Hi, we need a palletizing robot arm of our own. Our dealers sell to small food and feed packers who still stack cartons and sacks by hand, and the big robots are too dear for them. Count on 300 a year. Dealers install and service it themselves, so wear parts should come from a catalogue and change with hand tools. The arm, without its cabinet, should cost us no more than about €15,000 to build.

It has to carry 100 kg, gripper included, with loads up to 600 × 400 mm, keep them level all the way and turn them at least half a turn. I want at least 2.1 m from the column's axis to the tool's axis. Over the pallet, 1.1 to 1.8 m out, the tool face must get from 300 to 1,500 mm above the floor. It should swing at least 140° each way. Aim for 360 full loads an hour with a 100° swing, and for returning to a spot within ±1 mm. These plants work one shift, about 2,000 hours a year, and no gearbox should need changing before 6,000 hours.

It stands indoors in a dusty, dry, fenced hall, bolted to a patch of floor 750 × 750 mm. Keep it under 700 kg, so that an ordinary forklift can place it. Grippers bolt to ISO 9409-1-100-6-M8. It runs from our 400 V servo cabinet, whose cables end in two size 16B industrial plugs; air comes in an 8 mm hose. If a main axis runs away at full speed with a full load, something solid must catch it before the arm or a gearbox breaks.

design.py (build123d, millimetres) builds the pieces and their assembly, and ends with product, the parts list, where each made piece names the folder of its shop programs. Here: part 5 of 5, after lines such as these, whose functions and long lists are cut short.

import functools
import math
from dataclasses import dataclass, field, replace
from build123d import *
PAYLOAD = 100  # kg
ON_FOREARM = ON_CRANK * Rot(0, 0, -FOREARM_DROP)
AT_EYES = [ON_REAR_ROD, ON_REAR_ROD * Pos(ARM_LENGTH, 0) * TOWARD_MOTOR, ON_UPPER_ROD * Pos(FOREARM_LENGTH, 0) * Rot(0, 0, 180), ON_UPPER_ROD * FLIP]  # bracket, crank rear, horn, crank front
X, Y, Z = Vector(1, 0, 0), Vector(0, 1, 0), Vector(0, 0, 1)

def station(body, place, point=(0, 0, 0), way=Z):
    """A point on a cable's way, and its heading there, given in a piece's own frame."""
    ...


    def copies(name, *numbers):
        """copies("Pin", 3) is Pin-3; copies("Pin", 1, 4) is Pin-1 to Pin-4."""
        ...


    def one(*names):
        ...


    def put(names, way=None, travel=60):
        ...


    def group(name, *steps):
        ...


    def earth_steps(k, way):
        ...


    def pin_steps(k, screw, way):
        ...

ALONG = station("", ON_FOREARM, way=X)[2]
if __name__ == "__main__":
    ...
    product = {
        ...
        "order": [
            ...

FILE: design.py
            group("wrist", put("Wrist housing-1"), put("@J4 cartridge", -Z, 240), put(copies("J4 case screw", 1, 16), -Z), put("@flange", -Z), put(copies("Tool flange screw", 1, 6), -Z), put("Horn pin-1", -Y)),
            put("@wrist", X, 110), put("Wrist sleeve-1", Y), put("Wrist shaft-1", -Y, 170), put(copies("Cap screw", 5, 8), -Y), put("End screw-4", Y), put("Wrist cap-1", Y), put(copies("Cap screw", 9, 12), Y),
            put("Limit switch-1", Y), put("Limit switch nut-1", Y),
            group("rear rod", put("Rear rod-1"), put("Jam nut-1", -Z), put(one("Rod end", "Rod end ball"), -Z), put("Left-hand jam nut-1", Z), put(one("Left-hand rod end", "Left-hand rod end ball"), Z)),
            group("upper rod", put("Upper rod-1"), put("Left-hand jam nut-2", ALONG), put(["Left-hand rod end-2", "Left-hand rod end ball-2"], ALONG), put("Jam nut-2", -ALONG), put(["Rod end-2", "Rod end ball-2"], -ALONG)),
            {"put": ["@rear rod"], "turn": {"at": list(AT_EYES[0].position), "axis": list(-Y), "angle": 8}, "from": list(-Y), "travel": 60},
            {"put": ["@upper rod"], "turn": {"at": list(AT_EYES[2].position), "axis": list(Y), "angle": 8}, "from": list(-Y), "travel": 60},
            put(one("Rear crank pin", "Front crank pin"), -Y, 140), put(copies("Pin flange screw", 1, 8), -Y),
            *pin_steps(1, "Bracket pin screw-1", -Y), *pin_steps(2, "End screw-1", Y), *pin_steps(3, "Horn pin screw-1", -Y), *pin_steps(4, "End screw-2", Y),
            # The harness comes finished from the bench, with its motor plugs and the forearm's covers on it. It is fed from the wrist to the base, where its crimped modules pass every opening
            # and snap into the connectors; the split glands and the clips are then closed. Cables have no step of their own
            put(["Large motor plug-1", "Motor plug-1"], Y, 25), put(["Large motor plug-2", "Motor plug-2"], -X, 22), put(copies("Motor plug", 3, 4), station("", ON_FOREARM, way=Y)[2], 15), put(copies("J4 motor plug", 1, 2), Y, 15),
            put(["Trunk clip-1", "Harness clip-2", "Wrist clip-1"], Y, 20), put(["Clip screw-1", *copies("Clip screw", 4, 5)], Y),
            group("forearm clip", put("Harness bracket-2"), put("Branch clip-1", -ALONG), put("Clip screw-3", -ALONG), put("Clip nut-2", ALONG)), put("@forearm clip", Y), put(copies("Harness bracket screw", 5, 8), Y),
            group("barrel clip", put("Harness bracket-3"), put("Harness clip-1", -X), put("Clip screw-2", -X), put("Clip nut-1", X)), put("@barrel clip", Z), put(copies("Harness bracket screw", 9, 12), Z),
            group("box glands", put("Box gland plate-1"), put("Box partition-1", -X), put(copies("Gland", 3, 4), -X, 130), put(copies("Gland nut", 3, 4), X)),
            *earth_steps(2, -X), put("Box gasket-1", -X, 130), put("@box glands", -X, 150), put(copies("Box gland plate screw", 1, 4), -X, 130),
            group("connector plate", put("Connector plate-1"), put(one("Signal connector", "Power connector"), -X), put(copies("Connector screw", 1, 8), -X), put("Air inlet-1", -X), put("Air inlet nut-1", X),
                  *earth_steps(1, X)),
            put("Connector plate gasket-1", -X), put("@connector plate", -X), put(copies("Connector plate screw", 1, 6), -X),
            group("battery lid", put("Battery lid-1"), put(copies("Standoff", 1, 4), X), put("Backup board-1", X), put(copies("Board screw", 1, 4), X)),
            put("Lid gasket-1", -X), put("@battery lid", -X), put(copies("Lid screw", 1, 4), -X)],
        "show": [{"move": {"J2": 45, "J3": -5}, "seconds": 1.2}, {"move": {"J2": -10, "J3": 15}, "seconds": 1.1}, {"move": {"J1": 100, "J4": -180}, "seconds": 1.2},
                 {"move": {"J2": 55, "J3": -30}, "seconds": 1.1}, {"move": {"J2": 0, "J3": 0}, "seconds": 1}, {"move": {"J1": 0, "J4": 0}, "seconds": 1.2}],
        "carries": [{"on": ["Tool flange-1"], "newtons": 9.81 * PAYLOAD}],
        # Eight M20 anchors hold it to the floor. Crank and rods run open, so it works in a fenced cell whose gate lies in the stop circuit.
        "stands": False,
        "mounted": ["Base-1"],
        "spec": {"grams": 600000, "volts": 400, "mates": [["Tool flange-1", "PCD 100"]]},
    }
